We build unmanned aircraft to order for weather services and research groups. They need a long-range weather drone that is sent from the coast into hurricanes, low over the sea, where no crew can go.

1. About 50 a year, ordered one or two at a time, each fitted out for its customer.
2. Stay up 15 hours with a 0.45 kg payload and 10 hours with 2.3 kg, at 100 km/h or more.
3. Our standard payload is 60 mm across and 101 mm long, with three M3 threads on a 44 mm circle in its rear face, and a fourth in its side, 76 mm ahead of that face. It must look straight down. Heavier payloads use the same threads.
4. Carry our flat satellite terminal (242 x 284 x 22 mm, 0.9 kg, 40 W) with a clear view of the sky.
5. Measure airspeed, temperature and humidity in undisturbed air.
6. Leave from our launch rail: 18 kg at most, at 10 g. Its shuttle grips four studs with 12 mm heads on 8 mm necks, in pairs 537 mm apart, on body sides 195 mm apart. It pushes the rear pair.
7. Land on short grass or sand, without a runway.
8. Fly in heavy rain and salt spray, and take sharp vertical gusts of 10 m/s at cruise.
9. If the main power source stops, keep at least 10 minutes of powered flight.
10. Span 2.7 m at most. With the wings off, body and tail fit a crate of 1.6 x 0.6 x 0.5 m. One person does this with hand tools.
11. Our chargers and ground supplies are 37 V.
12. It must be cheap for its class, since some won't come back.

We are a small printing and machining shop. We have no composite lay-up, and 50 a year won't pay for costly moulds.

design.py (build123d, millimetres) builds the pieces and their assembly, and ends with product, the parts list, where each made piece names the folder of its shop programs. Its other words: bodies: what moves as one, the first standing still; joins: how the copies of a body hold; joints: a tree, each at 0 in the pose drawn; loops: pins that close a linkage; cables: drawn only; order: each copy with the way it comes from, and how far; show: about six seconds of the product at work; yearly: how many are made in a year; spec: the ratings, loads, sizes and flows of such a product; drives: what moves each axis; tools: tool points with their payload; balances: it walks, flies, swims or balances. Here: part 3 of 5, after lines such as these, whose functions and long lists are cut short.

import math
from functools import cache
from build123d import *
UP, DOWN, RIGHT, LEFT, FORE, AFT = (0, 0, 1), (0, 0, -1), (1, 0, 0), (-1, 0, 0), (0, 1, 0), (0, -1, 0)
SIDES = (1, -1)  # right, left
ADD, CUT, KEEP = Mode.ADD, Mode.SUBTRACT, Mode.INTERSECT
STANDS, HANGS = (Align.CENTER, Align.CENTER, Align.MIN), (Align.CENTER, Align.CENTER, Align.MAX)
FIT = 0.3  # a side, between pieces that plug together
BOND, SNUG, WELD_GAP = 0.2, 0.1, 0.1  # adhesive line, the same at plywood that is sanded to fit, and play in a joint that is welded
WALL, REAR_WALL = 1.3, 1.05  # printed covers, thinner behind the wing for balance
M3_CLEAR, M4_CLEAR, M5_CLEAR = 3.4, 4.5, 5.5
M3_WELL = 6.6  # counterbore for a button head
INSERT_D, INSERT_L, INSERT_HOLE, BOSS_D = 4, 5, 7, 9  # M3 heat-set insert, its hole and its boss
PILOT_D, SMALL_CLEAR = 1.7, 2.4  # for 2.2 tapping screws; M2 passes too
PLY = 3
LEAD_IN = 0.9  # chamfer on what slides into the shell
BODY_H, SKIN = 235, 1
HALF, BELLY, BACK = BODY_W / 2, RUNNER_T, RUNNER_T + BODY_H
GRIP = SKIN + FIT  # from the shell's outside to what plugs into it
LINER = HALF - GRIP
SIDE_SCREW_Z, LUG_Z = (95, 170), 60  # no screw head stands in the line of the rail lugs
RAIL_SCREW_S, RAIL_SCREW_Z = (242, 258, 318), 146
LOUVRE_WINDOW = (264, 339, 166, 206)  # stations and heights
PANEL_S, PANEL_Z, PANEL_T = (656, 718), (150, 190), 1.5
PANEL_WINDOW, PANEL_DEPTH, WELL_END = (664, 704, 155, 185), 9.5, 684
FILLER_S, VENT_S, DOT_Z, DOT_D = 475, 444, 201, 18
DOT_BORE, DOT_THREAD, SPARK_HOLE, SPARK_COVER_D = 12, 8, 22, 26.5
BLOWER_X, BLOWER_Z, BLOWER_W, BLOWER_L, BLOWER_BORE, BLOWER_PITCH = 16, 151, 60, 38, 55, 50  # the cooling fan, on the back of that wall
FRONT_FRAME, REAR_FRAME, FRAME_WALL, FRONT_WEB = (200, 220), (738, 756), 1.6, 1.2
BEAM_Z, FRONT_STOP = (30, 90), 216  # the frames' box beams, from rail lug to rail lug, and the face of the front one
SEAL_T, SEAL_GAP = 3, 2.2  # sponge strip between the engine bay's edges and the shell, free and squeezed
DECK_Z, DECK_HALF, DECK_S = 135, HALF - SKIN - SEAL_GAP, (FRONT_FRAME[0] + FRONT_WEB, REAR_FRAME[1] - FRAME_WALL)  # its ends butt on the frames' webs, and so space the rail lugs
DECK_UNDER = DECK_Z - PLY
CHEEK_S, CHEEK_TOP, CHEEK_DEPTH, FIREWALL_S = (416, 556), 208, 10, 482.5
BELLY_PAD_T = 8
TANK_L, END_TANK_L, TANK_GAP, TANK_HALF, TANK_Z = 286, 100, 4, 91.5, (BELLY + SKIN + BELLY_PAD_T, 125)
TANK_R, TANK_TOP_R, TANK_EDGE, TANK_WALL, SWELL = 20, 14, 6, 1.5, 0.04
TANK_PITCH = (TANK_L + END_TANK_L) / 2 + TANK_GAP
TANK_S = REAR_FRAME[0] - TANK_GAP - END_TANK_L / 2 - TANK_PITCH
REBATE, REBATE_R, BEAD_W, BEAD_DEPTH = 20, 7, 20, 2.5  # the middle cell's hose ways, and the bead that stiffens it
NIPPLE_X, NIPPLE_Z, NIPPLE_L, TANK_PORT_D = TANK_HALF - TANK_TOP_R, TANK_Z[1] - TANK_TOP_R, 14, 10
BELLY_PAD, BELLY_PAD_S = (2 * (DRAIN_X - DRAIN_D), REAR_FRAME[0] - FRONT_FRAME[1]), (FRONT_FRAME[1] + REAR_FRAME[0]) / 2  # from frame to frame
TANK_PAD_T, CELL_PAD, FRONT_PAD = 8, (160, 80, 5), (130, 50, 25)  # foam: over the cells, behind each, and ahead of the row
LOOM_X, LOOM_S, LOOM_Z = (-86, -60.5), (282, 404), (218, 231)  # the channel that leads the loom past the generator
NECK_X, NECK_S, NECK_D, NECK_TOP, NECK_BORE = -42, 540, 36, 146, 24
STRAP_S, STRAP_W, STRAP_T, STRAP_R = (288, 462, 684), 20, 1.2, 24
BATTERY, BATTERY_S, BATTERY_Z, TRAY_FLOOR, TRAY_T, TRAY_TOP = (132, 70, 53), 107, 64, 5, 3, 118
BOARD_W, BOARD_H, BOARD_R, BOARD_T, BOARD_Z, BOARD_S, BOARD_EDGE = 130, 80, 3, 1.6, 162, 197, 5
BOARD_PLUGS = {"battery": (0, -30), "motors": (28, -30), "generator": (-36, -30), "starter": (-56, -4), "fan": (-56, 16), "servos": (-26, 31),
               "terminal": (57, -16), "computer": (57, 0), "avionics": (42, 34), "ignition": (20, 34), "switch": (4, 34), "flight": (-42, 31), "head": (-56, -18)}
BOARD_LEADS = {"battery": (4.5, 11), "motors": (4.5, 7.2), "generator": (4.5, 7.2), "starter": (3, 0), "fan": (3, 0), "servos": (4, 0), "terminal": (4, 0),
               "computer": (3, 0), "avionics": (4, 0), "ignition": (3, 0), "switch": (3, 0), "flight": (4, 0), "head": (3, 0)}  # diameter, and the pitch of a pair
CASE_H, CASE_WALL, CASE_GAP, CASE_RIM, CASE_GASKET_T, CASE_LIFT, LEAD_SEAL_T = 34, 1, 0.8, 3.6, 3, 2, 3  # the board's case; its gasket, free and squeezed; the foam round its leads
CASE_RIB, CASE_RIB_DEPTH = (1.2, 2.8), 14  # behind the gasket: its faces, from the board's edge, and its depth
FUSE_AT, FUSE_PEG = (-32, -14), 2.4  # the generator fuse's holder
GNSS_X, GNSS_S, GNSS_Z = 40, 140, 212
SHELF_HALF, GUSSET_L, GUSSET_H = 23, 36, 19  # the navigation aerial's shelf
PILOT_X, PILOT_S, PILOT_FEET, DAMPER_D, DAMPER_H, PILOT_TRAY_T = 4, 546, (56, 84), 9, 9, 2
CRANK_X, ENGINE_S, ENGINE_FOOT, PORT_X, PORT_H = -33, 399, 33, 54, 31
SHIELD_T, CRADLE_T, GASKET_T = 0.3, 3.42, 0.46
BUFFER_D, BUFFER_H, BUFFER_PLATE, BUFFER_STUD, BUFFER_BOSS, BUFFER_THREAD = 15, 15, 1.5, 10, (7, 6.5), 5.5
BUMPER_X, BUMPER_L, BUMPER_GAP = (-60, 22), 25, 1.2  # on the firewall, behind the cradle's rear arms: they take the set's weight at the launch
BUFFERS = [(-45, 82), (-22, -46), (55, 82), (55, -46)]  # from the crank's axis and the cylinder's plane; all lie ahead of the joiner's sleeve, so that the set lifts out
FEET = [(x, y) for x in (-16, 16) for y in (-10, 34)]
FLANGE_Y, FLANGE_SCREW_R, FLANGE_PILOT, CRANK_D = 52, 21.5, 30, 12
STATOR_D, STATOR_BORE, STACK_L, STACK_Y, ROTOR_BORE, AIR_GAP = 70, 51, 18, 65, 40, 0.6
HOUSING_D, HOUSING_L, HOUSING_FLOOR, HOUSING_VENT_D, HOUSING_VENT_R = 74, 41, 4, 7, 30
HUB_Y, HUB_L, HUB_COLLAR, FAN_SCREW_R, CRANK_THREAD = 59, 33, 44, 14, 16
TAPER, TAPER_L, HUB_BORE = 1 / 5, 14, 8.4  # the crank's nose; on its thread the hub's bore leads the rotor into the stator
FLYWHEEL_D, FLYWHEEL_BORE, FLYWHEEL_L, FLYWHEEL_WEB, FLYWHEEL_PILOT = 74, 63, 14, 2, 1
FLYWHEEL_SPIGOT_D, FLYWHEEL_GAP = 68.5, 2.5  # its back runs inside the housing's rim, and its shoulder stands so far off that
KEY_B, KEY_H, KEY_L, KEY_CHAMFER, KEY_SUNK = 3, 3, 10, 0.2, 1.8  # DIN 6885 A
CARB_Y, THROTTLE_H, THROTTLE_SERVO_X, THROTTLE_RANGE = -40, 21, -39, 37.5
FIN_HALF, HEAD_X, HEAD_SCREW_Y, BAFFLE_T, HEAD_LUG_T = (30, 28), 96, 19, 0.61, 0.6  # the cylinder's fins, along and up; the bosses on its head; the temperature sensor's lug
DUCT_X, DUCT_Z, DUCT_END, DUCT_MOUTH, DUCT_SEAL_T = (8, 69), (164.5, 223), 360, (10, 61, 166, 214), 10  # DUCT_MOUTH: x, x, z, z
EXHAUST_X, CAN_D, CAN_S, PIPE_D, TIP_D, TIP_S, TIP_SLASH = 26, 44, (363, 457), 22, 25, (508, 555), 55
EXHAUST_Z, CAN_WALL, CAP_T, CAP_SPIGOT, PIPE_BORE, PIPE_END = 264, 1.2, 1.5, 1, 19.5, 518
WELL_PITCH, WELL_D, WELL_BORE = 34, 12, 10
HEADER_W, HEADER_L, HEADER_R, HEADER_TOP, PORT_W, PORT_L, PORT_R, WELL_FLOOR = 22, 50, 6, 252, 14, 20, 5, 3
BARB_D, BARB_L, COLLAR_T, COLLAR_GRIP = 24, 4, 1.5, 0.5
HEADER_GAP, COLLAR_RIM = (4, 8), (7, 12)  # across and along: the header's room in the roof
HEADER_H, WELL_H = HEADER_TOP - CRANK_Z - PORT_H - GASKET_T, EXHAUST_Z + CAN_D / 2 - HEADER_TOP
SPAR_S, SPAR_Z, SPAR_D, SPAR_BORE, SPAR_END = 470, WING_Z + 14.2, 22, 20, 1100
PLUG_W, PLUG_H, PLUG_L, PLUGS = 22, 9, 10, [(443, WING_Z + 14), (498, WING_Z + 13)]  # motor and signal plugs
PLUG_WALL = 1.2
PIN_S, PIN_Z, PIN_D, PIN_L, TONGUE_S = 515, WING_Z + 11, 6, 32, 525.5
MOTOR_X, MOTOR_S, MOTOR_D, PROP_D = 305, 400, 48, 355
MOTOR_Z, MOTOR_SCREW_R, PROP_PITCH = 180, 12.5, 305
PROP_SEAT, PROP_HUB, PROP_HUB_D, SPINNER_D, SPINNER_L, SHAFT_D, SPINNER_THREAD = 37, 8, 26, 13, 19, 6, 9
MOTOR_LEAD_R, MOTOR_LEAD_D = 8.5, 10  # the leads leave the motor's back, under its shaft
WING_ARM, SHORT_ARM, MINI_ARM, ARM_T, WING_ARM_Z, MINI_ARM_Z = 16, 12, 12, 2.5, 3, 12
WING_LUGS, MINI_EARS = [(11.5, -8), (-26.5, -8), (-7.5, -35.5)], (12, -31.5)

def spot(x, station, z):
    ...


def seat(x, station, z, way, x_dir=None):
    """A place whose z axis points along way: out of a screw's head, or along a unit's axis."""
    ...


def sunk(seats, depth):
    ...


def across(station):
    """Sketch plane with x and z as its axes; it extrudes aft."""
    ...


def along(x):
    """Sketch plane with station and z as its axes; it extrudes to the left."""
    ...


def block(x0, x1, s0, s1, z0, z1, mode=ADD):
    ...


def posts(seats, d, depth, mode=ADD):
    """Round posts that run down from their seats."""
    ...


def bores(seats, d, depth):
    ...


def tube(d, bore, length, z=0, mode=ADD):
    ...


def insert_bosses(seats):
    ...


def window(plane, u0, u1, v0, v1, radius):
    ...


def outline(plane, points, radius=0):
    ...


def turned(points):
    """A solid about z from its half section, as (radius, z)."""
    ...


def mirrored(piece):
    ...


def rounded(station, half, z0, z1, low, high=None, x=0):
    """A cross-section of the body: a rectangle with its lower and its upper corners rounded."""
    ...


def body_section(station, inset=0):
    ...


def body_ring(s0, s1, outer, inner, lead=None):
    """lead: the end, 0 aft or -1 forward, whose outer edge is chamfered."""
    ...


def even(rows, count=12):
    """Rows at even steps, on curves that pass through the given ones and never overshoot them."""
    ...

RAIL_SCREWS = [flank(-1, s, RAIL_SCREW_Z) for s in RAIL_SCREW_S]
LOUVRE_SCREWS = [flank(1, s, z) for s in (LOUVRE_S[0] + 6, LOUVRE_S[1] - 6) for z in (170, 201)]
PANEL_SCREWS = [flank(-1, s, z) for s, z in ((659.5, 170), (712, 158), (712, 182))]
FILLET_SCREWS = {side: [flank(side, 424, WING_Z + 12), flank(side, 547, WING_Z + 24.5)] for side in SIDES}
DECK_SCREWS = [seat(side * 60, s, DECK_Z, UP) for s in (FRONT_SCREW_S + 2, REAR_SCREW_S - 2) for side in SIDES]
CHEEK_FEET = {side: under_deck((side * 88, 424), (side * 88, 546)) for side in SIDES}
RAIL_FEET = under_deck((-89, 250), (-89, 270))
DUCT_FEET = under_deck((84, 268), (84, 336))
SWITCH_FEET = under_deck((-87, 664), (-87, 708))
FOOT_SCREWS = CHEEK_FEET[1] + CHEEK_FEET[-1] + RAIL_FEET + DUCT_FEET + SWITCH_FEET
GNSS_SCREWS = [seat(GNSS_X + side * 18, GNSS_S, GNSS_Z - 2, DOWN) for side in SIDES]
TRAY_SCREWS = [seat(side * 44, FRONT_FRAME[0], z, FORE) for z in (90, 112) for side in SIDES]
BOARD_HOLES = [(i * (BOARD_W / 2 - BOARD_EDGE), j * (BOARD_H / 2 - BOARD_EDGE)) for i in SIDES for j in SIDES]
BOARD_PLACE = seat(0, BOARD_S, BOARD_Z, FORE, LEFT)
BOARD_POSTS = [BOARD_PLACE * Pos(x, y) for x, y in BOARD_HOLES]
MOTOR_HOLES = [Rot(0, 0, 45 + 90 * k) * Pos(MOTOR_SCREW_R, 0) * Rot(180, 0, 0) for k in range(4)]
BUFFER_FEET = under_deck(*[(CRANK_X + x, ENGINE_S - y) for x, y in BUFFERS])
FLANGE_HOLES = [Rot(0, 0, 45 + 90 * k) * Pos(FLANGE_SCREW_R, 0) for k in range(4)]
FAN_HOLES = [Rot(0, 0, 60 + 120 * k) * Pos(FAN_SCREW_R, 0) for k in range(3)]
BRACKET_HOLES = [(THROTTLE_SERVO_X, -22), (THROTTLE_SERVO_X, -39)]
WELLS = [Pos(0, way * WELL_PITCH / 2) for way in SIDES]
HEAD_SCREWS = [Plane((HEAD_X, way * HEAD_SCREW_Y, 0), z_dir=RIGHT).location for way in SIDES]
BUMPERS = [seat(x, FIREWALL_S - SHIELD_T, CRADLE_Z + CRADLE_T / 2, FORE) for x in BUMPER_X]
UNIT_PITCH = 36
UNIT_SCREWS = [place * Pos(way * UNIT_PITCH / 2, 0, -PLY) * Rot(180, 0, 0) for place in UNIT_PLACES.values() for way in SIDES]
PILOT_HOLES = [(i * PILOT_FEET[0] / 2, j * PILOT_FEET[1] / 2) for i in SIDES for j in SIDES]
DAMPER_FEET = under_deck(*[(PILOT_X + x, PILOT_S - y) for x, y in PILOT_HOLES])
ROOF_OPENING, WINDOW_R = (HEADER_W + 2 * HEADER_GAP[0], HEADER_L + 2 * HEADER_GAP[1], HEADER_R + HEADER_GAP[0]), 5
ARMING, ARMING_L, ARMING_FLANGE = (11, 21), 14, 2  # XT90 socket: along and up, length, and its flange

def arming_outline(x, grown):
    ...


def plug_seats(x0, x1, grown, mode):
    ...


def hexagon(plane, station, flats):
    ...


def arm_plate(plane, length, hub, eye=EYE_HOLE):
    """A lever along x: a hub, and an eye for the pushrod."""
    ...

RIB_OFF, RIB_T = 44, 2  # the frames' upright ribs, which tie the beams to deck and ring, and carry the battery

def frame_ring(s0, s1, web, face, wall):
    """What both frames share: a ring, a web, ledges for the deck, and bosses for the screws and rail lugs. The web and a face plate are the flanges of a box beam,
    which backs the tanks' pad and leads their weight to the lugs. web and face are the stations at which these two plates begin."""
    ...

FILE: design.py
def make_front_frame():
    """Under the deck its web shuts the tanks off from the electrics, and above, it is the back of the power board's case, where a rib holds it against the gasket.
    Air and leads pass round that."""
    s0, s1 = FRONT_FRAME
    with BuildPart() as rib:
        for grown, mode in ((CASE_RIB[1], ADD), (CASE_RIB[0], CUT)):
            extrude(BOARD_PLACE * round_board(CASE_BACK, grown), CASE_RIB_DEPTH, dir=AFT, mode=mode)
        block(-HALF, HALF, s0, s1, BELLY, DECK_Z + FIT, CUT)
    with BuildPart() as frame:
        add(frame_ring(s0, s1, s0, FRONT_STOP - FRONT_WEB, FRONT_WEB))
        add(rib.part)
        for x0, x1, z0, z1 in ((-85, -48, 208, 233), (-42, 15, 208, 232), (71, 90, 140, 204), (-90, -71, 140, 202)):
            extrude(window(across(s0), x0, x1, z0, z1, 9), FRONT_WEB, dir=AFT, mode=CUT)
        block(GNSS_X - SHELF_HALF, GNSS_X + SHELF_HALF, GNSS_S - 14, s0, GNSS_Z - 2, GNSS_Z)  # shelf for the navigation aerial
        block(GNSS_X - 1, GNSS_X + 1, GNSS_S, s0, GNSS_Z - 5.5, GNSS_Z - 2)
        for side in SIDES:
            gusset = outline(along(GNSS_X + side * (SHELF_HALF - RIB_T / 2)), [(s0 - GUSSET_L, GNSS_Z), (s0, GNSS_Z), (s0, GNSS_Z + GUSSET_H)])
            extrude(gusset, RIB_T / 2, both=True)
        bores(GNSS_SCREWS, M3_CLEAR, 2)
        insert_bosses(BOARD_POSTS + TRAY_SCREWS)
        bores([place * Pos(0, 0, BACK - DECK_Z) for place in DECK_SCREWS[:2]], 8, BACK - BOARD_Z)  # for the driver
    return frame.part


def make_rear_frame():
    s0, s1 = REAR_FRAME
    with BuildPart() as frame:
        add(frame_ring(s0, s1, s1 - FRAME_WALL, s0, FRAME_WALL))
        block(-HALF, HALF, s0, s1, SIDE_SCREW_Z[1] + 12, BACK, CUT)
        for x0, x1, z0, z1 in ((-36, 36, BEAM_Z[1] + 8, 160), (-84, 84, DECK_Z + 5, 220), (52, 86, BEAM_Z[1] + 8, 120), (-86, -52, BEAM_Z[1] + 8, 120)):
            extrude(window(across(s0), x0, x1, z0, z1, 10), s1 - s0, dir=AFT, mode=CUT)
    return frame.part


DECK_WINDOWS = [(-62, 8, 330, 430), (36, 72, 310, 470), (-14, 22, 514, 580), (42, 82, 496, 554), (-42, 42, 598, 646), (-82, -50, 620, 646), (50, 82, 620, 646),
                (-72, -16, 654, 730), (54, 82, 654, 730)]  # x, x, station, station; the heat shield shuts the two in the engine bay
DECK_NOTCH = (26, 726)  # the tail's leads go down to the boom here


def make_deck():
    with BuildPart() as deck:
        extrude(window(Plane.XY.offset(DECK_UNDER), -DECK_HALF, DECK_HALF, -DECK_S[1], -DECK_S[0], 3), PLY)
        for x0, x1, s0, s1 in DECK_WINDOWS + [(-DECK_NOTCH[0] + 16, DECK_NOTCH[0], DECK_NOTCH[1], DECK_S[1] + 20)]:
            extrude(window(Plane.XY.offset(DECK_UNDER), x0, x1, -s1, -s0, 8), PLY, mode=CUT)
        drift = round(SWELL * (REAR_FRAME[0] - NECK_S))  # the neck moves forward as the cells swell
        with BuildSketch(Plane(spot(NECK_X, NECK_S - drift / 2, DECK_UNDER))):
            SlotCenterToCenter(drift, NECK_D + 8, 90)
        extrude(amount=PLY, mode=CUT)
        bores(DECK_SCREWS + FOOT_SCREWS + UNIT_SCREWS + DAMPER_FEET, M3_CLEAR, PLY)
        bores(BUFFER_FEET, M4_CLEAR, PLY)
    return deck.part


SLEEVE_HALF = 95


@cache
def make_right_wing_cheek():
    """Carries the joiner's sleeve, the incidence pin, the root fairing's screws and the wing's two sockets.
    These lie flush with it, so that the chassis slides in and out of the shell with its harness whole."""
    def pad(station, z):
        return [seat(LINER, station, z, RIGHT)]

    with BuildPart() as cheek:
        extrude(window(along(LINER), *CHEEK_S, DECK_Z, CHEEK_TOP, 3), FRAME_WALL)
        chamfer(cheek.faces().sort_by(Axis.X)[-1].edges(), LEAD_IN)
        block(LINER - CHEEK_DEPTH, LINER - 1, CHEEK_S[0] + 3, CHEEK_S[1] - 3, DECK_Z, DECK_Z + 2)
        block(LINER - 7, LINER - 1, SPAR_S - 1, SPAR_S + 1, DECK_Z, SPAR_Z)
        block(LINER - CHEEK_DEPTH - 5, LINER - 1, FIREWALL_S + PLY + SNUG, FIREWALL_S + PLY + 1.4, DECK_Z, CHEEK_TOP)  # the firewall is bonded to this rib
        plug_seats(LINER - PLUG_L, LINER, BOND + PLUG_WALL, ADD)
        posts(pad(SPAR_S, SPAR_Z), SPAR_D + 6, CHEEK_DEPTH)
        posts(pad(PIN_S, PIN_Z), PIN_D + 5, CHEEK_DEPTH)
        bores([seat(SLEEVE_HALF, SPAR_S, SPAR_Z, RIGHT)], SPAR_D + 2 * BOND, CHEEK_DEPTH)
        bores(pad(SPAR_S, SPAR_Z), SPAR_BORE + 0.5, CHEEK_DEPTH)
        bores(pad(PIN_S, PIN_Z), PIN_D + 0.3, CHEEK_DEPTH)
        for station in (FILLER_S, VENT_S):
            posts(pad(station, DOT_Z), DOT_BORE + 3, 8)
            bores(pad(station, DOT_Z), DOT_BORE + 2 * BOND, 8)
        plug_seats(LINER - CHEEK_DEPTH - 5, LINER, BOND, CUT)
        station, z = PLUGS[0]
        block(LINER - PLUG_L, LINER - FRAME_WALL, station - 6, station + 6, z - PLUG_H, z, CUT)  # the motor's leads leave downward
        insert_bosses(sunk(FILLET_SCREWS[1], GRIP) + sunk(CHEEK_FEET[1], PLY))
    return cheek.part


def make_left_wing_cheek():
    return mirrored(make_right_wing_cheek())


# x, x, z, z: for the loom, the feed and fill hoses, the vent hose, the throttle's lead and each motor's. What is left round them is filled with high-temperature silicone.
FIREWALL_WINDOWS = [(-84, -61, 218, 250), (-69, -37, 191, 204), (50, 58, 199, 207), (-45, -39, 150, 156), (71, 80.5, 139, 148), (-80.5, -71, 139, 148)]


def bulkhead(station, thickness, back):
    """The firewall's outline; every edge but its foot stands back by so much."""
    with BuildPart() as wall:
        extrude(body_section(station, SKIN + SEAL_GAP + back), thickness, dir=AFT)
        block(-HALF, HALF, station, station + thickness, DECK_Z, BACK, KEEP)
        for side in SIDES:
            block(side * (LINER - CHEEK_DEPTH - BOND - back), side * HALF, station, station + thickness, DECK_Z, CHEEK_TOP + BOND + back, CUT)
        for x0, x1, z0, z1 in FIREWALL_WINDOWS:
            extrude(window(across(station), x0 - back, x1 + back, z0 - back, z1 + back, 2.5 + back), thickness, dir=AFT, mode=CUT)
        bores([seat(place.position.X, station, place.position.Z, FORE) for place in BUMPERS], M4_CLEAR, thickness)
    return wall.part


def make_firewall():
    """With the deck, and the sponge strips that seal both to the shell, it shuts the engine bay off from the avionics and the tanks."""
    return bulkhead(FIREWALL_S, PLY, 0)


def make_firewall_facing():
    """Metal on the engine's side; the plywood keeps leads and hoses off its edges."""
    x, _, _, z = FIREWALL_WINDOWS[-2]
    with BuildPart() as facing:
        add(bulkhead(FIREWALL_S - SHIELD_T, SHIELD_T, 1))
        for side in SIDES:  # well clear of the motors' leads
            extrude(window(across(FIREWALL_S - SHIELD_T), side * (x - 4), side * HALF, DECK_Z - 10, z + 4, 5), SHIELD_T, dir=AFT, mode=CUT)
        for x0, x1, z0, z1 in FIREWALL_WINDOWS[2:4]:  # and of the vent hose, and the thin leads that pass on a slant
            extrude(window(across(FIREWALL_S - SHIELD_T), x0 - 6, x1 + 6, z0 - 6, z1 + 6, 8), SHIELD_T, dir=AFT, mode=CUT)
    return facing.part


def make_spar_stop():
    """Bonded in each spar; the joiner lies between the two."""
    return ring(SPAR_BORE - 2 * BOND, 8, 6)


def make_heat_shield():
    with BuildPart() as shield:
        extrude(window(Plane.XY.offset(DECK_Z), -83, 78, SHIELD_T - FIREWALL_S, -304, 6), SHIELD_T)
        bores(sunk(BUFFER_FEET, PLY), M4_CLEAR, SHIELD_T)
    return shield.part

def make_deck_rail():
    """Ties the deck's left edge to the shell beside the engine's front buffer, and holds the loom clear of fan and generator."""
    s0, s1 = RAIL_SCREW_S[0] - 8, RAIL_SCREW_S[-1] + 8
    (x0, x1), (z0, z1) = LOOM_X, LOOM_Z
    with BuildPart() as rail:
        extrude(outline(across(LOOM_S[0]), [(x0, z1 - 4), (x0, z0), (x1 - 2, z0), (x1, z0 + 2), (x1, z1), (x1 - WALL, z1), (x1 - WALL, z0 + 2.5), (x1 - 2.5, z0 + WALL),
                                            (x0 + WALL, z0 + WALL), (x0 + WALL, z1 - 4)]), LOOM_S[1] - LOOM_S[0], dir=AFT)
        for station in (LOOM_S[0] + 14, s1 - 4):
            extrude(outline(across(station), [(-LINER, RAIL_SCREW_Z + 5), (3 - LINER, RAIL_SCREW_Z + 5), (x0 - 2, z0 - 12), (x0 + 10, z0 + 0.5), (x0 - 6, z0 + 0.5), (-LINER, z0 - 10)]), 4, dir=AFT)
        extrude(window(along(-LINER), s0, s1, DECK_Z, RAIL_SCREW_Z + 8, 3), -3)
        block(-LINER, -90, s0 + 3, s1 - 3, DECK_Z, DECK_Z + 4)
        posts(sunk(RAIL_SCREWS, GRIP) + sunk(RAIL_FEET, PLY), BOSS_D, INSERT_HOLE)
        bores(sunk(RAIL_SCREWS, GRIP) + sunk(RAIL_FEET, PLY), INSERT_D, INSERT_HOLE)
    return rail.part


def make_switch_frame():
    """Takes the switch panel's screws, and holds the arming socket, whose flange bears on it when the plug is pulled."""
    s0, _, z0, z1 = PANEL_WINDOW
    with BuildPart() as frame:
        extrude(window(along(-LINER), PANEL_S[0] - 2, PANEL_S[1] + 1, DECK_Z, PANEL_Z[1], 3), -2)
        chamfer(frame.faces().sort_by(Axis.X)[0].edges(), LEAD_IN)
        block(1 - LINER, -85, PANEL_S[0] + 2, PANEL_S[1] - 4, DECK_Z, DECK_Z + 3)
        insert_bosses(sunk(PANEL_SCREWS, GRIP) + sunk(SWITCH_FEET, PLY))
        extrude(arming_outline(-LINER, 2), ARMING_FLANGE - ARMING_L)
        extrude(arming_outline(-LINER, BOND), -ARMING_L, mode=CUT)
        extrude(window(along(-LINER), s0, WELL_END, z0, z1, WINDOW_R), -10, mode=CUT)
    return frame.part


def make_cooling_duct():
    """The bay stands under the fan's pressure, so that no petrol vapour is drawn into it. Its air leaves forward through the cylinder's fins,
    and the duct takes it from there, hot, and leads it overboard through the louvres."""
    (left, right), (z0, z1), (s0, s1, low, high) = DUCT_X, DUCT_Z, LOUVRE_WINDOW
    front, end = s0 - 2.5, DUCT_END - WALL
    with BuildPart() as hollow:
        extrude(outline(Plane.XY.offset(z0 + WALL), [(HALF, -s0 + 1), (HALF, -s1 - 1), (right - WALL, -s1 - 1), (right - WALL, -end), (left + WALL, -end),
                                                     (left + WALL, -300.5), (62.5, -s0 + 1)]), z1 - z0 - 2 * WALL, dir=UP)
        extrude(body_section(front, GRIP + WALL), 100, dir=AFT, mode=KEEP)
    with BuildPart() as duct:
        extrude(outline(Plane.XY.offset(z0), [(HALF, -front), (HALF, -s1 - 2.5), (right, -s1 - 2.5), (right, -DUCT_END), (left, -DUCT_END), (left, -300), (62, -front)]), z1 - z0, dir=UP)
        extrude(body_section(front, GRIP), 100, dir=AFT, mode=KEEP)
        block(left, right, end, DUCT_END, z0 - 6, z0)  # a lip behind the seal
        add(hollow.part, mode=CUT)
        extrude(window(along(LINER), s0, s1, low + 0.2, high, WINDOW_R), 3, mode=CUT)
        extrude(window(across(end), *DUCT_MOUTH, 12), WALL, dir=AFT, mode=CUT)
        for place in LOUVRE_SCREWS:  # ears for the panel's screws
            station, z = -place.position.Y, place.position.Z
            block(LINER - INSERT_HOLE, LINER, min(station - 4.5, s1 + 2), max(station + 4.5, front + 0.5), z - 4.5, z + 4.5)
        posts(sunk(DUCT_FEET, PLY), BOSS_D, z0 - DECK_Z + 0.5)
        bores(sunk(DUCT_FEET, PLY) + sunk(LOUVRE_SCREWS, GRIP), INSERT_D, INSERT_HOLE)
    return duct.part


def rebated(station, inset):
    """The middle cell's section: a hose lies in the rebate along each upper corner."""
    half, (z0, z1) = TANK_HALF - inset, (TANK_Z[0] + inset, TANK_Z[1] - inset)
    corners = [(half, z0, TANK_R - inset), (half, z1 - REBATE, REBATE_R - inset), (half - REBATE, z1 - REBATE, REBATE_R + inset), (half - REBATE, z1, REBATE_R - inset)]
    corners += [(-x, z, r) for x, z, r in corners[::-1]]
    with BuildSketch(across(station)) as sketch:
        Polygon(*[(x, z) for x, z, _ in corners], align=None)
        for x, z, r in corners:
            fillet(sketch.vertices().sort_by_distance((x, z, 0))[0], r)
    return sketch.sketch.face()


def tank_body(neck, inset=0):
    """One cell about its own middle: the middle one, with the neck, or an end cell."""
    end = (TANK_L if neck else END_TANK_L) / 2 - inset
    with BuildPart() as tank:
        if neck:
            rows = [(-end, 0), (-BEAD_W / 2, 0), (-BEAD_W / 4, BEAD_DEPTH), (BEAD_W / 4, BEAD_DEPTH), (BEAD_W / 2, 0), (end, 0)]
            loft([rebated(station, inset + depth) for station, depth in rows], ruled=True)
        else:
            extrude(rounded(-end, TANK_HALF - inset, TANK_Z[0] + inset, TANK_Z[1] - inset, TANK_R - inset, TANK_TOP_R - inset), 2 * end, dir=AFT)
        rims = tank.edges().group_by(Axis.Y)
        fillet(rims[0] + rims[-1], TANK_EDGE - inset)
        if neck:
            posts([seat(NECK_X, NECK_S - TANK_S, NECK_TOP - inset, UP)], NECK_D - 2 * inset, NECK_TOP - TANK_Z[1] + 1)
            rims = tank.edges().filter_by(GeomType.CIRCLE).filter_by(lambda e: abs(e.radius - NECK_D / 2 + inset) < 0.01).sort_by(Axis.Z)
            foot, top = rims[0], rims[-1]
            fillet(top, 4 - inset)
            fillet(tank.edges().filter_by(GeomType.CIRCLE).sort_by_distance(foot @ 0.5)[0], 3 + inset)
    return tank.part


NECK_PORT = [seat(NECK_X, NECK_S - TANK_S, NECK_TOP, UP)]
END_PORTS = [seat(side * NIPPLE_X, END_TANK_L / 2, NIPPLE_Z, AFT) for side in SIDES]  # as the cell lies in front: its pickup, and its riser
COLLECTOR = Pos(0, -TANK_S)
END_CELLS = [COLLECTOR * Rot(0, 0, turn) * Pos(0, TANK_PITCH) for turn in (0, 180)]


def tank_cell(neck, ports, d):
    with BuildPart() as tank:
        add(tank_body(neck))
        add(tank_body(neck, TANK_WALL), mode=CUT)
        bores(ports, d, 4)
    return tank.part


def make_fuel_tank():
    """The middle one of three cells, which are hosed in series: vent, rear cell, front cell, this one, engine. Only the rear one is vented,
    so that fuel moves only as the engine draws it, and can't run aft in a climb. The end cells empty first; this one, at the centre of mass, last.
    They are filled the other way round, through this one. No cell has an opening below its upper corners."""
    return tank_cell(True, NECK_PORT, NECK_BORE)


def make_end_tank():
    return tank_cell(False, END_PORTS, TANK_PORT_D)


def make_belly_pad():
    """The tanks lie on it, and it on the shell's floor; it crushes in a hard landing."""
    with BuildPart() as pad:
        with BuildSketch():
            RectangleRounded(*BELLY_PAD, 6)
            for first, last in zip(STRAP_S, STRAP_S[1:]):
                with Locations((0, BELLY_PAD_S - (first + last) / 2)):
                    RectangleRounded(BELLY_PAD[0] / 2, last - first - 2 * STRAP_W, 12, mode=CUT)
        extrude(amount=BELLY_PAD_T)
    return pad.part


def foam_pad(width, height, thickness, radius):
    with BuildPart() as pad:
        extrude(window(Plane.XY, -width / 2, width / 2, -height / 2, height / 2, radius), thickness)
    return pad.part


def make_tank_pad():
    return foam_pad(2 * (TANK_HALF - REBATE), STRAP_W, TANK_PAD_T, 3)


def make_cell_pad():
    """Firm foam, which stands on the belly pad. At the launch each cell bears on the next through one, and the last on the rear frame's beam."""
    return foam_pad(*CELL_PAD, TANK_R)


def make_front_pad():
    """Soft, open-cell foam, which gives way as the cells swell."""
    return foam_pad(*FRONT_PAD, 6)


def make_battery_tray():
    """The pack lies between a lip and a cross wall, under two straps."""
    half, wall, floor = BATTERY[0] / 2, FRONT_FRAME[0], BATTERY_Z - TRAY_FLOOR
    front, rear = BATTERY_S - BATTERY[1] / 2 - FIT, BATTERY_S + BATTERY[1] / 2 + FIT
    with BuildPart() as tray:
        extrude(outline(Plane.XY.offset(floor), [(-half, -wall), (half, -wall), (half, -front - 6), (half - 9, TRAY_T - front), (9 - half, TRAY_T - front), (-half, -front - 6)]), TRAY_FLOOR, dir=UP)
        block(-40, 40, front - TRAY_T, front, floor, BATTERY_Z + 10)
        block(-54, 54, rear, rear + TRAY_T, floor, BATTERY_Z + 18)
        block(-54, 54, wall - TRAY_T, wall, floor, TRAY_TOP)
        for side in SIDES:
            extrude(outline(along(side * (54 - TRAY_T / 2)), [(rear, floor), (wall, floor), (wall, TRAY_TOP), (wall - TRAY_T, TRAY_TOP), (rear, BATTERY_Z + 18)]), TRAY_T / 2, both=True)
            extrude(window(Plane.XY.offset(floor), side * 8, side * 46, -rear + 8, -front - 8, 6), TRAY_FLOOR, mode=CUT)
        extrude(window(Plane.XY.offset(floor), -44, 44, -wall + 9, -rear - 9, 6), TRAY_FLOOR, mode=CUT)
        extrude(window(across(wall), -36, 36, BATTERY_Z + 6, TRAY_TOP + 10, 6), -TRAY_T, mode=CUT)
        extrude(outline(along(0), [(rear + 12, BATTERY_Z + 5), (wall - 10, BATTERY_Z + 5), (wall - 10, TRAY_TOP - 16), (rear + 12, BATTERY_Z + 14)], 4), half, both=True, mode=CUT)
        bores(sunk(TRAY_SCREWS, -TRAY_T), M3_CLEAR, TRAY_T)
    return tray.part


def make_pilot_tray():
    with BuildPart() as tray:
        with BuildSketch():
            RectangleRounded(PILOT_FEET[0] + 12, PILOT_FEET[1] + 12, 6)
            with Locations((PILOT_FEET[0] / 2 + 10, 0), (-PILOT_FEET[0] / 2 - 10, 0)):
                RectangleRounded(32, 62, 8, mode=CUT)
            with Locations(*PILOT_HOLES, (0, UNIT_PITCH / 2), (0, -UNIT_PITCH / 2)):
                Circle(M3_CLEAR / 2, mode=CUT)
        extrude(amount=PILOT_TRAY_T)
    return tray.part


def make_power_board():
    """Bus with its fuses and surge clamp, battery current sensor, flight, avionics and logic rails, ignition cut-out, and the controller that starts and governs the generator set."""
    with BuildPart() as board:
        with BuildSketch():
            RectangleRounded(BOARD_W, BOARD_H, BOARD_R)
            with Locations(*BOARD_HOLES):
                Circle(1.6, mode=CUT)
            with Locations(FUSE_AT):
                Circle(FUSE_PEG / 2, mode=CUT)
        extrude(amount=BOARD_T)
    return board.part


CASE_TOP, CASE_BACK = BOARD_T + CASE_H, BOARD_S - FRONT_FRAME[0]  # on the board's axes: the case's outside, and the frame's web
LEAD_HOLES = [(Pos(x + way * BOARD_LEADS[name][1] / 2, y), BOARD_LEADS[name][0]) for name, (x, y) in BOARD_PLUGS.items() for way in SIDES[:1 + bool(BOARD_LEADS[name][1])]]


def round_board(z, grown):
    """The board's outline, grown all round."""
    return window(Plane.XY.offset(z), -BOARD_W / 2 - grown, BOARD_W / 2 + grown, -BOARD_H / 2 - grown, BOARD_H / 2 + grown, BOARD_R + grown)


def make_board_case():
    """Keeps damp, salt air off the board and its plugs. The board's screws pass its pillars, and draw its rim into the gasket on the front frame.
    The leads are threaded through it before they get their plugs."""
    foot, screw_seats = CASE_BACK + CASE_LIFT, [Pos(x, y, CASE_TOP) for x, y in BOARD_HOLES]
    with BuildPart() as case:
        extrude(round_board(foot, CASE_GAP + CASE_WALL), CASE_TOP - foot)
        extrude(round_board(foot, CASE_RIM - FIT), WALL)
        extrude(round_board(foot, CASE_GAP), CASE_TOP - CASE_WALL - foot, mode=CUT)
        posts(screw_seats, M3_WELL, CASE_H)
        bores(screw_seats, M3_CLEAR, CASE_H)
        for place, d in LEAD_HOLES:
            bores([place * Pos(0, 0, CASE_TOP)], d + 1, CASE_WALL)
    return case.part


def make_case_gasket():
    with BuildPart() as gasket:
        extrude(round_board(0, CASE_RIM), CASE_GASKET_T)
        extrude(round_board(0, -0.3), CASE_GASKET_T, mode=CUT)
    return gasket.part


def make_lead_seal():
    """Closed-cell foam on the case's face; it grips each lead."""
    with BuildPart() as seal:
        extrude(round_board(0, 0), LEAD_SEAL_T)
        with Locations(*[(i * BOARD_W / 2, j * BOARD_H / 2) for i in SIDES for j in SIDES]):
            Cylinder(2 * BOARD_EDGE + 1, LEAD_SEAL_T, align=STANDS, mode=CUT)
        for place, d in LEAD_HOLES:
            bores([place * Pos(0, 0, LEAD_SEAL_T)], d - 0.2, LEAD_SEAL_T)
    return seal.part


# ---------------------------------------------------------------- generator set

def make_cradle():
    rear = ENGINE_S - FIREWALL_S + SHIELD_T + BUMPER_L + BUMPER_GAP
    with BuildPart() as cradle:
        extrude(outline(Plane.XY, [(-49, rear), (-13, rear), (-8, -22), (22, -22), (46, rear), (64, rear), (64, -40), (30, 2), (30, 26), (64, 76), (64, 91), (48, 91), (22, 44), (-24, 44), (-34, 91), (-52, 91)], 5), CRADLE_T, dir=UP)
        extrude(window(Plane.XY, -42, -27, -4, 34, 6), CRADLE_T, mode=CUT)
        extrude(window(Plane.XY, -14, 14, -1, 25, 6), CRADLE_T, mode=CUT)
        for places, d in ((BUFFERS, M4_CLEAR), (FEET, M5_CLEAR), (BRACKET_HOLES, 3)):
            bores([Pos(x, y, CRADLE_T) for x, y in places], d, CRADLE_T)
    return cradle.part


def make_throttle_bracket():
    """On the cradle, so that the engine's shaking doesn't work the throttle."""
    x, height = THROTTLE_SERVO_X, ENGINE_FOOT + THROTTLE_H - MINI_ARM_Z
    ears = [CARB_Y - at for at in MINI_EARS]
    with BuildPart() as bracket:
        block(x - 9.4, x + 7, -ears[1] - 3.6, -ears[0] + 3.6, 0, 3)
        block(x - 9.4, x - 7.9, -ears[1] - 3.6, -ears[0] + 3.6, 0, height - 10)
        for y in ears:
            block(x - 9.4, x + 5, -y - 3.6, -y + 3.6, 0, height)
        bores([Pos(x, y, height) for y in ears], PILOT_D, 8)
        bores([Pos(*hole, 3) for hole in BRACKET_HOLES], M3_CLEAR, 3)
    return bracket.part


STATOR_SEAT, WINDING_ROOM, STATOR_STEP = STATOR_D + 0.05, STATOR_D - 2, STACK_Y - FLANGE_Y
HOUSING_VENTS = [Rot(0, 0, 45 * k + 22.5) * Pos(HOUSING_VENT_R, 0) for k in range(8)]
LEAD_ANGLES, LEAD_EXIT_D = (207, 189, 171, 153), 6  # on the left: three phases, and the rotor position sensors
LEAD_EXITS, SIDE_VENTS = ([Rot(0, 0, a) * Plane((HOUSING_D / 2, 0, 8.5), z_dir=RIGHT).location for a in angles] for angles in (LEAD_ANGLES, (60, 90, 120, 240, 270, 300)))
HOUSING_BORE = [(STATOR_SEAT / 2 + 0.4, HOUSING_L), (STATOR_SEAT / 2, HOUSING_L - 0.4), (STATOR_SEAT / 2, STATOR_STEP), (WINDING_ROOM / 2, STATOR_STEP), (WINDING_ROOM / 2, HOUSING_FLOOR),
                (FLANGE_PILOT / 2, HOUSING_FLOOR), (FLANGE_PILOT / 2, 0)]


def make_generator_housing():
    r = HOUSING_D / 2
    with BuildPart() as housing:
        add(turned([*HOUSING_BORE, (r, 0), (r, HOUSING_L - 0.3), (r - 0.3, HOUSING_L)]))
        bores(sunk(FLANGE_HOLES, -HOUSING_FLOOR), M4_CLEAR, HOUSING_FLOOR)
        bores(sunk(HOUSING_VENTS, -HOUSING_FLOOR), HOUSING_VENT_D, HOUSING_FLOOR)
        bores(LEAD_EXITS, LEAD_EXIT_D, 4)
        bores(SIDE_VENTS, HOUSING_VENT_D, 4)
    return housing.part


HUB_SEAT = ROTOR_BORE - 0.03
HUB_STEP, HUB_TAPER_L = STACK_Y + STACK_L + 2 - HUB_Y, (CRANK_D - HUB_BORE) / TAPER
HUB_PROFILE = [(12, 0), (12, 3), (HUB_SEAT / 2 - 0.5, 3), (HUB_SEAT / 2, 3.5), (HUB_SEAT / 2, HUB_STEP), (HUB_COLLAR / 2, HUB_STEP), (HUB_COLLAR / 2, HUB_L)]
KEYWAY_W, KEY_TOP, FAN_THREAD = KEY_B + 0.04, 6.7, 7  # keyway D10, DIN 6885


def make_generator_hub():
    """The nut draws it onto the crank's taper, which carries the firing pulses; the key only clocks it."""
    with BuildPart() as hub:
        add(turned([(CRANK_D / 2, 0), *HUB_PROFILE, (HUB_BORE / 2, HUB_L), (HUB_BORE / 2, HUB_TAPER_L)]))
        with Locations((KEY_TOP / 2, 0)):
            Box(KEY_TOP, KEYWAY_W, HUB_L, align=STANDS, mode=CUT)
        bores(sunk(FAN_HOLES, -HUB_L), 3, FAN_THREAD)
        bores(sunk(FAN_HOLES, -HUB_L), 2.5, FAN_THREAD + 2)
    return hub.part


FLYWHEEL_Y, FLYWHEEL_RIM = HUB_Y + HUB_L, FLYWHEEL_L - FLYWHEEL_PILOT
FLYWHEEL_FACE, FLYWHEEL_STEP = FLYWHEEL_Y + FLYWHEEL_WEB, FLANGE_Y + HOUSING_L + FLYWHEEL_GAP - FLYWHEEL_Y
FLYWHEEL_HOLE, FLYWHEEL_SEAT, FLYWHEEL_VENT_D = 8.4, HUB_COLLAR + 0.04, 8.5
FLYWHEEL_VENTS = [Rot(0, 0, 30 * k + 15) * Pos(26.8, 0) for k in range(12)]


def make_flywheel():
    """Carries the piston over compression and shrouds the generator's fan. It is centred on the hub's collar and clamped by the crank's nut.
    The fan's air is held in by the radial gap round its spigot, so that it may lie 2 mm either way on the crank's taper."""
    with BuildPart() as flywheel:
        tube(FLYWHEEL_SPIGOT_D, FLYWHEEL_HOLE, FLYWHEEL_L, -FLYWHEEL_PILOT)
        tube(FLYWHEEL_D, FLYWHEEL_BORE, FLYWHEEL_RIM - FLYWHEEL_STEP, FLYWHEEL_STEP)
        tube(FLYWHEEL_BORE, 0, FLYWHEEL_L, FLYWHEEL_WEB, CUT)
        tube(FLYWHEEL_SEAT, 0, -FLYWHEEL_PILOT, mode=CUT)
        bores(sunk(FLYWHEEL_VENTS, -FLYWHEEL_WEB), FLYWHEEL_VENT_D, FLYWHEEL_WEB + FLYWHEEL_PILOT)
        bores(sunk(FAN_HOLES, -FLYWHEEL_WEB), M3_CLEAR, FLYWHEEL_WEB)
    return flywheel.part


def make_generator_fan():
    """Blows through the flywheel's web and the stator's slots, and out of the housing's vents."""
    with BuildPart() as fan:
        tube(38, 20, 3)
        tube(38, 35.4, 11)
        for k in range(9):
            with Locations(Rot(0, 0, 40 * k) * Pos(24.2, 0, 6) * Rot(35, 0, 0)):
                Box(13, 12, 1.4)
        tube(35.4, 0, 13, 3, CUT)
        bores(sunk(FAN_HOLES, -3), M3_CLEAR, 3)
    return fan.part


BAFFLE_HALF, BAFFLE_ENDS, BAFFLE_Y, BAFFLE_HOLE = FIN_HALF[1] + 0.3, (PORT_X + HEADER_W / 2 + 1, 40), (-26, FIN_HALF[0]), 20  # BAFFLE_ENDS: where its upper and lower flange end


def make_cylinder_baffle():
    """On the engine's axes. Screwed to the head, it keeps the cooling air between the fins."""
    with BuildPart() as baffle:
        for grown, mode in ((BAFFLE_T, ADD), (0, CUT)):
            extrude(window(across(-BAFFLE_Y[1]), 0, HEAD_X + grown, -BAFFLE_HALF - grown, BAFFLE_HALF + grown, BAFFLE_T + grown), BAFFLE_Y[1] - BAFFLE_Y[0], dir=AFT, mode=mode)
        for end, way in zip(BAFFLE_ENDS, SIDES):
            block(-1, end, -40, 40, *sorted((0, way * 40)), CUT)
        bores(sunk(HEAD_SCREWS, -BAFFLE_T), M3_CLEAR, BAFFLE_T)
        bores([Plane((HEAD_X + BAFFLE_T, 0, 0), z_dir=RIGHT).location], BAFFLE_HOLE, BAFFLE_T)
    return baffle.part


def exhaust_flange(height):
    with BuildPart() as flange:
        with BuildSketch():
            RectangleRounded(HEADER_W, HEADER_L, HEADER_R)
            RectangleRounded(PORT_W, PORT_L, PORT_R, mode=CUT)
            with Locations(*WELLS):
                Circle(M5_CLEAR / 2, mode=CUT)
        extrude(amount=height)
    return flange.part


def make_exhaust_header():
    return exhaust_flange(HEADER_H)


def make_exhaust_gasket():
    return exhaust_flange(GASKET_T)


COLLAR_OUTLINE = (HEADER_W + 2 * COLLAR_RIM[0], HEADER_L + 2 * COLLAR_RIM[1], HEADER_R + COLLAR_RIM[0])


def make_rain_collar():
    """Stretched over the header, it slides on the roof as the engine shakes."""
    with BuildPart() as collar:
        with BuildSketch():
            RectangleRounded(*COLLAR_OUTLINE)
            RectangleRounded(HEADER_W - 2 * COLLAR_GRIP, HEADER_L - 2 * COLLAR_GRIP, HEADER_R - COLLAR_GRIP, mode=CUT)
        extrude(amount=COLLAR_T)
    return collar.part


CAN_L, WELL_OFF, WELL_AT = CAN_S[1] - CAN_S[0] - 2 * CAP_T, CRANK_X + PORT_X - EXHAUST_X, ENGINE_S - sum(CAN_S) / 2


def make_muffler_can():
    """Along y; the header enters from below and the two bolt wells from above."""
    with BuildPart() as can:
        with BuildSketch(Plane.XZ):
            Circle(CAN_D / 2)
            Circle(CAN_D / 2 - CAN_WALL, mode=CUT)
        extrude(amount=CAN_L / 2, both=True)
        with BuildSketch():
            with Locations((WELL_OFF, -WELL_AT)):
                RectangleRounded(HEADER_W + 2 * WELD_GAP, HEADER_L + 2 * WELD_GAP, HEADER_R + WELD_GAP)
        extrude(amount=-CAN_D, mode=CUT)
        bores([Pos(WELL_OFF, -WELL_AT, CAN_D / 2) * well for well in WELLS], WELL_D + 2 * WELD_GAP, CAN_D / 2)
    return can.part


def make_bolt_well():
    with BuildPart() as well:
        tube(WELL_D, M5_CLEAR, WELL_H)
        tube(WELL_BORE, 0, WELL_H, WELL_FLOOR, CUT)
    return well.part


CAP_PLUG, PIPE_L = CAN_D - 2 * CAN_WALL - 2 * WELD_GAP, PIPE_END - CAN_S[1] + CAP_T


def make_muffler_cap():
    return turned([(0, -CAP_SPIGOT), (CAP_PLUG / 2, -CAP_SPIGOT), (CAP_PLUG / 2, 0), (CAN_D / 2, 0), (CAN_D / 2, CAP_T), (0, CAP_T)])


BARB = [(PIPE_D / 2 - 0.4, PIPE_L), (BARB_D / 2, PIPE_L - BARB_L + 1), (BARB_D / 2, PIPE_L - BARB_L), (PIPE_D / 2, PIPE_L - BARB_L - 1.4)]  # from the pipe's end


def make_tailpipe():
    return turned([(PIPE_BORE / 2, -CAP_SPIGOT), (CAP_PLUG / 2, -CAP_SPIGOT), (CAP_PLUG / 2, 0), (CAN_D / 2, 0), (CAN_D / 2, CAP_T), (PIPE_D / 2, CAP_T), *BARB[::-1], (PIPE_BORE / 2, PIPE_L)])


TIP_BORE = PIPE_D - 0.6
TIP_MID = TIP_S[1] - TIP_S[0] - TIP_D / 2 * math.tan(math.radians(TIP_SLASH))


def make_exhaust_tip():
    """Silicone hose, stretched over the tailpipe's barb and slashed toward +x."""
    with BuildPart() as tip:
        tube(TIP_D, TIP_BORE, TIP_S[1] - TIP_S[0] + 1)
        split(bisect_by=Plane((0, 0, TIP_MID), z_dir=(math.tan(math.radians(TIP_SLASH)), 0, 1)), keep=Keep.BOTTOM)
    return tip.part


# ---------------------------------------------------------------- bought parts

def screw(kind, d, length):
    """ISO 7380 button, ISO 4762 cap, ISO 10642 countersunk, or pan-head tapping screw."""
    r = d / 2
    head = {"button": [(0.95 * d, 0), (0.95 * d, 0.08 * d), (0.87 * d, 0.22 * d), (0.65 * d, 0.42 * d), (0.39 * d, 0.55 * d), (0, 0.55 * d)],
            "cap": [(0.85 * d, 0), (0.85 * d, 0.9 * d), (0.77 * d, d), (0, d)],
            "sunk": [(1.12 * d, 0), (0, 0)],
            "tapping": [(2.1, 0), (2.1, 1.06), (1.4, 1.83), (0, 1.83)]}[kind]
    tip = [(0.2, -length), (r, 0.8 * d - length)] if kind == "tapping" else [(0.77 * r, -length), (r, 0.12 * d - length)]
    with BuildPart() as part:
        add(turned([(0, -length), *tip, (r, r - 1.12 * d if kind == "sunk" else 0), *head]))
        if kind != "tapping":
            extrude(hexagon(Plane.XY.offset(head[-1][1]), 0, 0.8 * d if kind == "cap" else 0.64 * d), -0.36 * d, mode=CUT)
    return part.part


def ring(d, bore, length, z=0):
    with BuildPart() as part:
        tube(d, bore, length, z)
    return part.part


def nut(flats, d, height, collar=0):
    """A hexagon nut; with a collar, ISO 10511 with its nylon ring."""
    with BuildPart() as part:
        extrude(hexagon(Plane.XY, 0, flats), height)
        if collar:
            add(turned([(0, height), (0.47 * flats, height), (0.4 * flats, height + collar), (0, height + collar)]))
        tube(d, 0, height + collar, mode=CUT)
    return part.part


def make_motor_base():
    with BuildPart() as base:
        tube(MOTOR_D, 0, 7)
        tube(16, 0, 25)
        tube(8.2, 0, 25, mode=CUT)
        bores(MOTOR_HOLES, 3, 5.5)
        bores([Pos(0, MOTOR_LEAD_R + 0.5) * Rot(180, 0, 0)], 8.4, 7)  # the leads' way out
        with Locations((0, 0, 3.5)):
            with PolarLocations(MOTOR_D / 2, 3, 30):
                Box(3, 4, 3, mode=CUT)
    return base.part


def make_motor_windings():
    with BuildPart() as windings:
        tube(41, 16, 15, 8.5)
        with PolarLocations(17, 12):
            Box(12, 1.6, 60, mode=CUT)
    return windings.part


def make_motor_magnets():
    return ring(MOTOR_D, 41.6, 15.5, 7.5)


def make_motor_bell():
    with BuildPart() as bell:
        tube(MOTOR_D, 0, 7, 23)
        fillet(bell.edges().sort_by(Axis.Z)[-1], 5)
        tube(41.6, 0, 2.5, 23, CUT)
        with PolarLocations(14.5, 6):
            Cylinder(3.8, 80, mode=CUT)
        tube(16, 0, PROP_SEAT - 26, 26)
        tube(PROP_HUB_D, 0, 2, 30)  # the propeller adapter's flange, and its screws' heads
        with Locations((0, 0, 32)):
            with PolarLocations(10.7, 4):
                Cylinder(2.2, 2.5, align=STANDS)
        tube(8, 0, 25, 1)
        tube(SHAFT_D, 0, PROP_HUB + 7, PROP_SEAT)
        with Locations((0, SHAFT_D / 2, PROP_SEAT)):
            Box(SHAFT_D, 1, PROP_HUB + 7, align=STANDS, mode=CUT)  # the flat that drives the propeller
    return bell.part


BLADE_ROWS = [(9, 15, 7, 0), (18, 14, 6.2, 0), (27, 15, 5.6, 1), (38, 20, 4.8, 2), (56, 28, 3.8, 3), (80, 32, 3, 3), (110, 31, 2.4, 3), (140, 26, 1.8, 3), (165, 18, 1.3, 3),
              (PROP_D / 2, 8, 1, 3)]  # radius, chord, thickness, lead


def make_propeller():
    """One piece. For the belly landing its controller parks it level."""
    sections, shape = [], [(-0.5, 0.08), (-0.2, 0.42), (0.15, 0.55), (0.42, 0.38), (0.5, 0), (0.42, -0.28), (0.15, -0.4), (-0.2, -0.28), (-0.5, -0.08)]
    for r, chord, thick, lead in even(BLADE_ROWS, 18):
        twist = min(math.degrees(math.atan(PROP_PITCH / (2 * math.pi * r))), 38, 0.9 * (r - BLADE_ROWS[0][0]))
        points = [(Plane.YZ.offset(r) * Pos(0, PROP_HUB / 2 + lead) * Rot(0, 0, twist) * Pos(u * chord, v * thick - 0.5)).position for u, v in shape]
        sections.append(Face(Wire([Edge.make_spline(points, parameters=list(range(9))), Edge.make_line(points[-1], points[0])])))
    with BuildPart() as blade:
        loft(sections)
    with BuildPart() as propeller:
        tube(PROP_HUB_D, 0, PROP_HUB)
        with PolarLocations(0, 2):
            add(blade.part)
        with BuildSketch():
            Circle(SHAFT_D / 2 + 0.03)
            with Locations((0, SHAFT_D / 2 + 0.05)):
                Rectangle(SHAFT_D, 1, mode=CUT)
        extrude(amount=PROP_HUB, mode=CUT)
    return propeller.part


def make_wing_servo():
    with BuildPart() as case:
        with Locations((-7.5, 0, 0)):
            Box(30, 10, 32, align=HANGS)
        fillet(case.edges().filter_by(Axis.Z), 1)
        for x, z in WING_LUGS:
            with Locations(((x - 7.5) / 2 + (x + 7.5) * 0.4, 0, z + (z < -30))):
                Box(9, 2, 8)
        bores([Plane((x, 1, z), z_dir=FORE).location for x, z in WING_LUGS], SMALL_CLEAR, 2)
        tube(9, 0, 1)
        tube(6.1, 0, 7, -6, CUT)
    return case.part


def servo_output(arm, height, foot):
    with BuildPart() as output:
        tube(6, 0, height - foot, foot)
        tube(8, 0, 1.8, height - 1.8)
        extrude(arm_plate(Plane.XY.offset(height), arm, 8), ARM_T)
    return output.part


def make_mini_servo():
    with BuildPart() as case:
        with Locations((sum(MINI_EARS) / 2, 0, -20)):
            Box(35.5, 15, 27, align=STANDS)
        fillet(case.edges().filter_by(Axis.Z), 1.5)
        with Locations((sum(MINI_EARS) / 2, 0, 0)):
            Box(49, 10, 2, align=STANDS)
        bores([Pos(x, 0, 2) for x in MINI_EARS], SMALL_CLEAR, 2)
        tube(11, 0, 3, 7)
        tube(6.1, 0, 8, 2, CUT)
    return case.part


def make_engine():
    """x runs up the cylinder, y forward along the crank."""
    def on_crank(y):
        return [Plane((0, y, 0), z_dir=FORE).location]

    def on_cylinder(x, y=0):
        return [Plane((x, y, 0), z_dir=RIGHT).location]

    with BuildPart() as engine:
        posts(on_crank(24), 56, 48)
        posts(on_crank(FLANGE_Y), 32, 30)
        posts(on_crank(FLANGE_Y), 53, 7)
        posts(on_crank(FLANGE_Y + 2), FLANGE_PILOT - 0.04, 2)
        block(-22, 22, -41, 17, -ENGINE_FOOT, -12)
        posts(on_cylinder(90), 38, 90)
        for k in range(10):
            extrude(window(Plane.YZ.offset(40 + 5.5 * k), -FIN_HALF[0], FIN_HALF[0], -FIN_HALF[1], FIN_HALF[1], 12), 1.5)
        posts(HEAD_SCREWS, 7, 6)
        bores(HEAD_SCREWS, 3, 6)
        extrude(window(Plane.XY, PORT_X - HEADER_W / 2, PORT_X + HEADER_W / 2, -HEADER_L / 2, HEADER_L / 2, HEADER_R), PORT_H)
        extrude(window(Plane.XY.offset(PORT_H), PORT_X - PORT_W / 2, PORT_X + PORT_W / 2, -PORT_L / 2, PORT_L / 2, PORT_R), -14, mode=CUT)
        posts(on_cylinder(104), 14, 14)  # spark plug
        posts(on_cylinder(116), 18, 16)  # and its cap
        block(-14, 14, 24, 52, -15, 15)  # diaphragm carburettor
        posts([Pos(0, CARB_Y, THROTTLE_H - 0.2)], 10, 7)
        posts(on_cylinder(34, CARB_Y), 24, 20)  # air filter
        posts([Plane((-8, -58, 9), z_dir=AFT).location], 4, 7)  # fuel nipple
        block(-8, 8, -44, -32, 14, 21)  # Hall sensor
        bores(on_crank(FLANGE_Y + 2), 12.1, 60)
        bores(on_crank(6), 44, 12)
        bores([Pos(0, CARB_Y, THROTTLE_H)], 5.1, THROTTLE_H + 11)
        bores([Pos(0, CARB_Y, 3)], 14, 6)
        bores([Plane((x, y, -ENGINE_FOOT), z_dir=DOWN).location for x, y in FEET], 5, 10)
        bores([Pos(PORT_X, 0, PORT_H) * well for well in WELLS], 5, 10)
        bores([Rot(-90, 0, 0) * Pos(0, 0, FLANGE_Y) * hole for hole in FLANGE_HOLES], 4, 7)
    return engine.part


CRANK_END = FLYWHEEL_FACE + 12.5
KEY_PLACE = Plane(((CRANK_D - TAPER * TAPER_L / 2) / 2 - KEY_SUNK, 0, HUB_Y + TAPER_L / 2), x_dir=UP, z_dir=RIGHT).location


def make_key():
    with BuildPart() as key:
        with BuildSketch():
            SlotOverall(KEY_L, KEY_B)
        extrude(amount=KEY_H)
        chamfer(key.faces().sort_by(Axis.Z)[0].edges() + key.faces().sort_by(Axis.Z)[-1].edges(), KEY_CHAMFER)
    return key.part


def make_crankshaft():
    with BuildPart() as crank:
        tube(42, 0, 11.6, -5.8)
        add(turned([(0, 0), (CRANK_D / 2, 0), (CRANK_D / 2, HUB_Y), ((CRANK_D - TAPER * TAPER_L) / 2, HUB_Y + TAPER_L), (4, HUB_Y + TAPER_L), (4, CRANK_END), (0, CRANK_END)]))
        with BuildSketch(Plane(KEY_PLACE)):
            SlotOverall(KEY_L, KEY_B)
        extrude(amount=KEY_H, mode=CUT)
    return crank.part

def make_throttle_lever():
    with BuildPart() as lever:
        tube(5, 0, THROTTLE_H + 10, -10)
        tube(13, 0, 5.6, -2.8)
        extrude(arm_plate(Plane((0, 0, THROTTLE_H), x_dir=FORE, z_dir=UP), MINI_ARM, 8), ARM_T)
    return lever.part


def slot_passages():
    """The air's way between the coils in each of the 18 slots."""
    with PolarLocations(STATOR_BORE / 2 + 4.4, 18):
        Box(4.4, 4, 4 * STACK_L, mode=CUT)


def make_generator_stator():
    with BuildPart() as stack:
        tube(STATOR_D, STATOR_BORE, STACK_L)
        with PolarLocations(STATOR_BORE / 2, 18):
            Box(2.4, 1.2, STACK_L, align=STANDS, mode=CUT)
        slot_passages()
    return stack.part


def make_generator_windings():
    with BuildPart() as windings:
        for z in (-5, STACK_L):
            tube(STATOR_D - 4, STATOR_BORE + 2.6, 5, z)
        ends = windings.edges().filter_by(GeomType.CIRCLE).group_by(Axis.Z)
        chamfer(ends[0] + ends[-1], 0.6)
        slot_passages()
    return windings.part


def make_generator_rotor():
    with BuildPart() as rotor:
        tube(STATOR_BORE - 2 * AIR_GAP, ROTOR_BORE, STACK_L + 4, -2)
        with PolarLocations(STATOR_BORE / 2 - AIR_GAP, 20):
            Box(5, 0.5, 3 * STACK_L, mode=CUT)
    return rotor.part


def make_buffer_plate():
    r = BUFFER_D / 2 - 0.3
    return turned([(0, -BUFFER_STUD), (1.5, -BUFFER_STUD), (2, 0.5 - BUFFER_STUD), (2, 0), (r, 0), (r, BUFFER_PLATE), (0, BUFFER_PLATE)])


def make_buffer_foot():
    """Tapped, so that only a screw's round head stands under the deck, over the tanks."""
    r, (boss, high) = BUFFER_D / 2 - 0.3, BUFFER_BOSS
    return turned([(0, BUFFER_THREAD), (2, BUFFER_THREAD), (2, 0), (r, 0), (r, BUFFER_PLATE), (boss / 2, BUFFER_PLATE), (boss / 2, high), (0, high)])


def make_buffer_rubber():
    with BuildPart() as rubber:
        tube(BUFFER_D, 0, BUFFER_H - 2 * BUFFER_PLATE, BUFFER_PLATE)
        tube(BUFFER_BOSS[0], 0, BUFFER_BOSS[1], mode=CUT)
    return rubber.part


DAMPER_THREAD = 3.6


def make_tray_damper():
    r = DAMPER_D / 2
    with BuildPart() as damper:
        add(turned([(0, 0), (r, 0), (r, 1.5), (r - 0.8, DAMPER_H / 2), (r, DAMPER_H - 1.5), (r, DAMPER_H), (0, DAMPER_H)]))
        for z in (0, DAMPER_H - DAMPER_THREAD):
            tube(3, 0, DAMPER_THREAD, z, CUT)
    return damper.part


def make_hole_plug():
    r, head = SPARK_HOLE / 2, SPARK_COVER_D / 2
    with BuildPart() as plug:
        add(turned([(0, 1.5), (head, 1.2), (head, 0), (r - 0.05, 0), (r - 0.05, -SKIN), (r + 0.42, -SKIN - 0.6), (r + 0.42, -3.8), (r - 0.55, -9), (r - 1.28, -9), (r - 1.28, 0), (0, 0)]))
        with Locations((0, 0, -0.8)):
            with PolarLocations(r, 6):
                Box(r, 2.1, 9, align=HANGS, mode=CUT)
    return plug.part


def make_cooling_fan():
    with BuildPart() as fan:
        with BuildSketch():
            RectangleRounded(BLOWER_W, BLOWER_W, 4)
            Circle(BLOWER_BORE / 2, mode=CUT)
            with GridLocations(BLOWER_PITCH, BLOWER_PITCH, 2, 2):
                Circle(M3_CLEAR / 2, mode=CUT)
        extrude(amount=BLOWER_L)
        tube(30, 0, BLOWER_L - 2)
        for k in range(7):
            with Locations(Rot(0, 0, 360 / 7 * k) * Pos(21, 0, 4)):
                Box(14, 1.2, 8)
            with Locations(Rot(0, 0, 360 / 7 * k) * Pos(19, 0, 24) * Rot(50, 0, 0)):
                Box(14, 18, 1.2)
    return fan.part


def make_duct_seal():
    """It bears on fins and baffle, and gives as the engine shakes."""
    x0, x1, z0, z1 = DUCT_MOUTH
    with BuildPart() as seal:
        extrude(window(across(DUCT_END), x0 - 4, x1 + 7, z0 - 10, z1 + 10, 4), DUCT_SEAL_T, dir=AFT)
        extrude(window(across(DUCT_END), *DUCT_MOUTH, 12), DUCT_SEAL_T, dir=AFT, mode=CUT)
    return seal.part


def make_firewall_seal():
    """Over the firewall's top, from cheek to cheek. Its rear edge is bevelled, and leads it into the shell."""
    with BuildPart() as seal:
        add(body_ring(FIREWALL_S, FIREWALL_S + PLY, SKIN + SEAL_GAP - SEAL_T, SKIN + SEAL_GAP, 0))
        split(bisect_by=Plane.XY.offset(CHEEK_TOP + BOND), keep=Keep.TOP)
    return seal.part


DECK_SEAL_S = (FRONT_FRAME[1], FIREWALL_S + 12.5)


def make_deck_seal():
    """On the deck's right edge, from the front frame to behind the firewall. Its rear end is cut on the slant."""
    s0, s1 = DECK_SEAL_S
    with BuildPart() as seal:
        extrude(outline(Plane.XY, [(DECK_HALF, -s0), (DECK_HALF + SEAL_T, -s0), (DECK_HALF + SEAL_T, 5 - s1), (DECK_HALF + 1, -s1), (DECK_HALF, -s1)]), PLY / 2, both=True)
    return seal.part
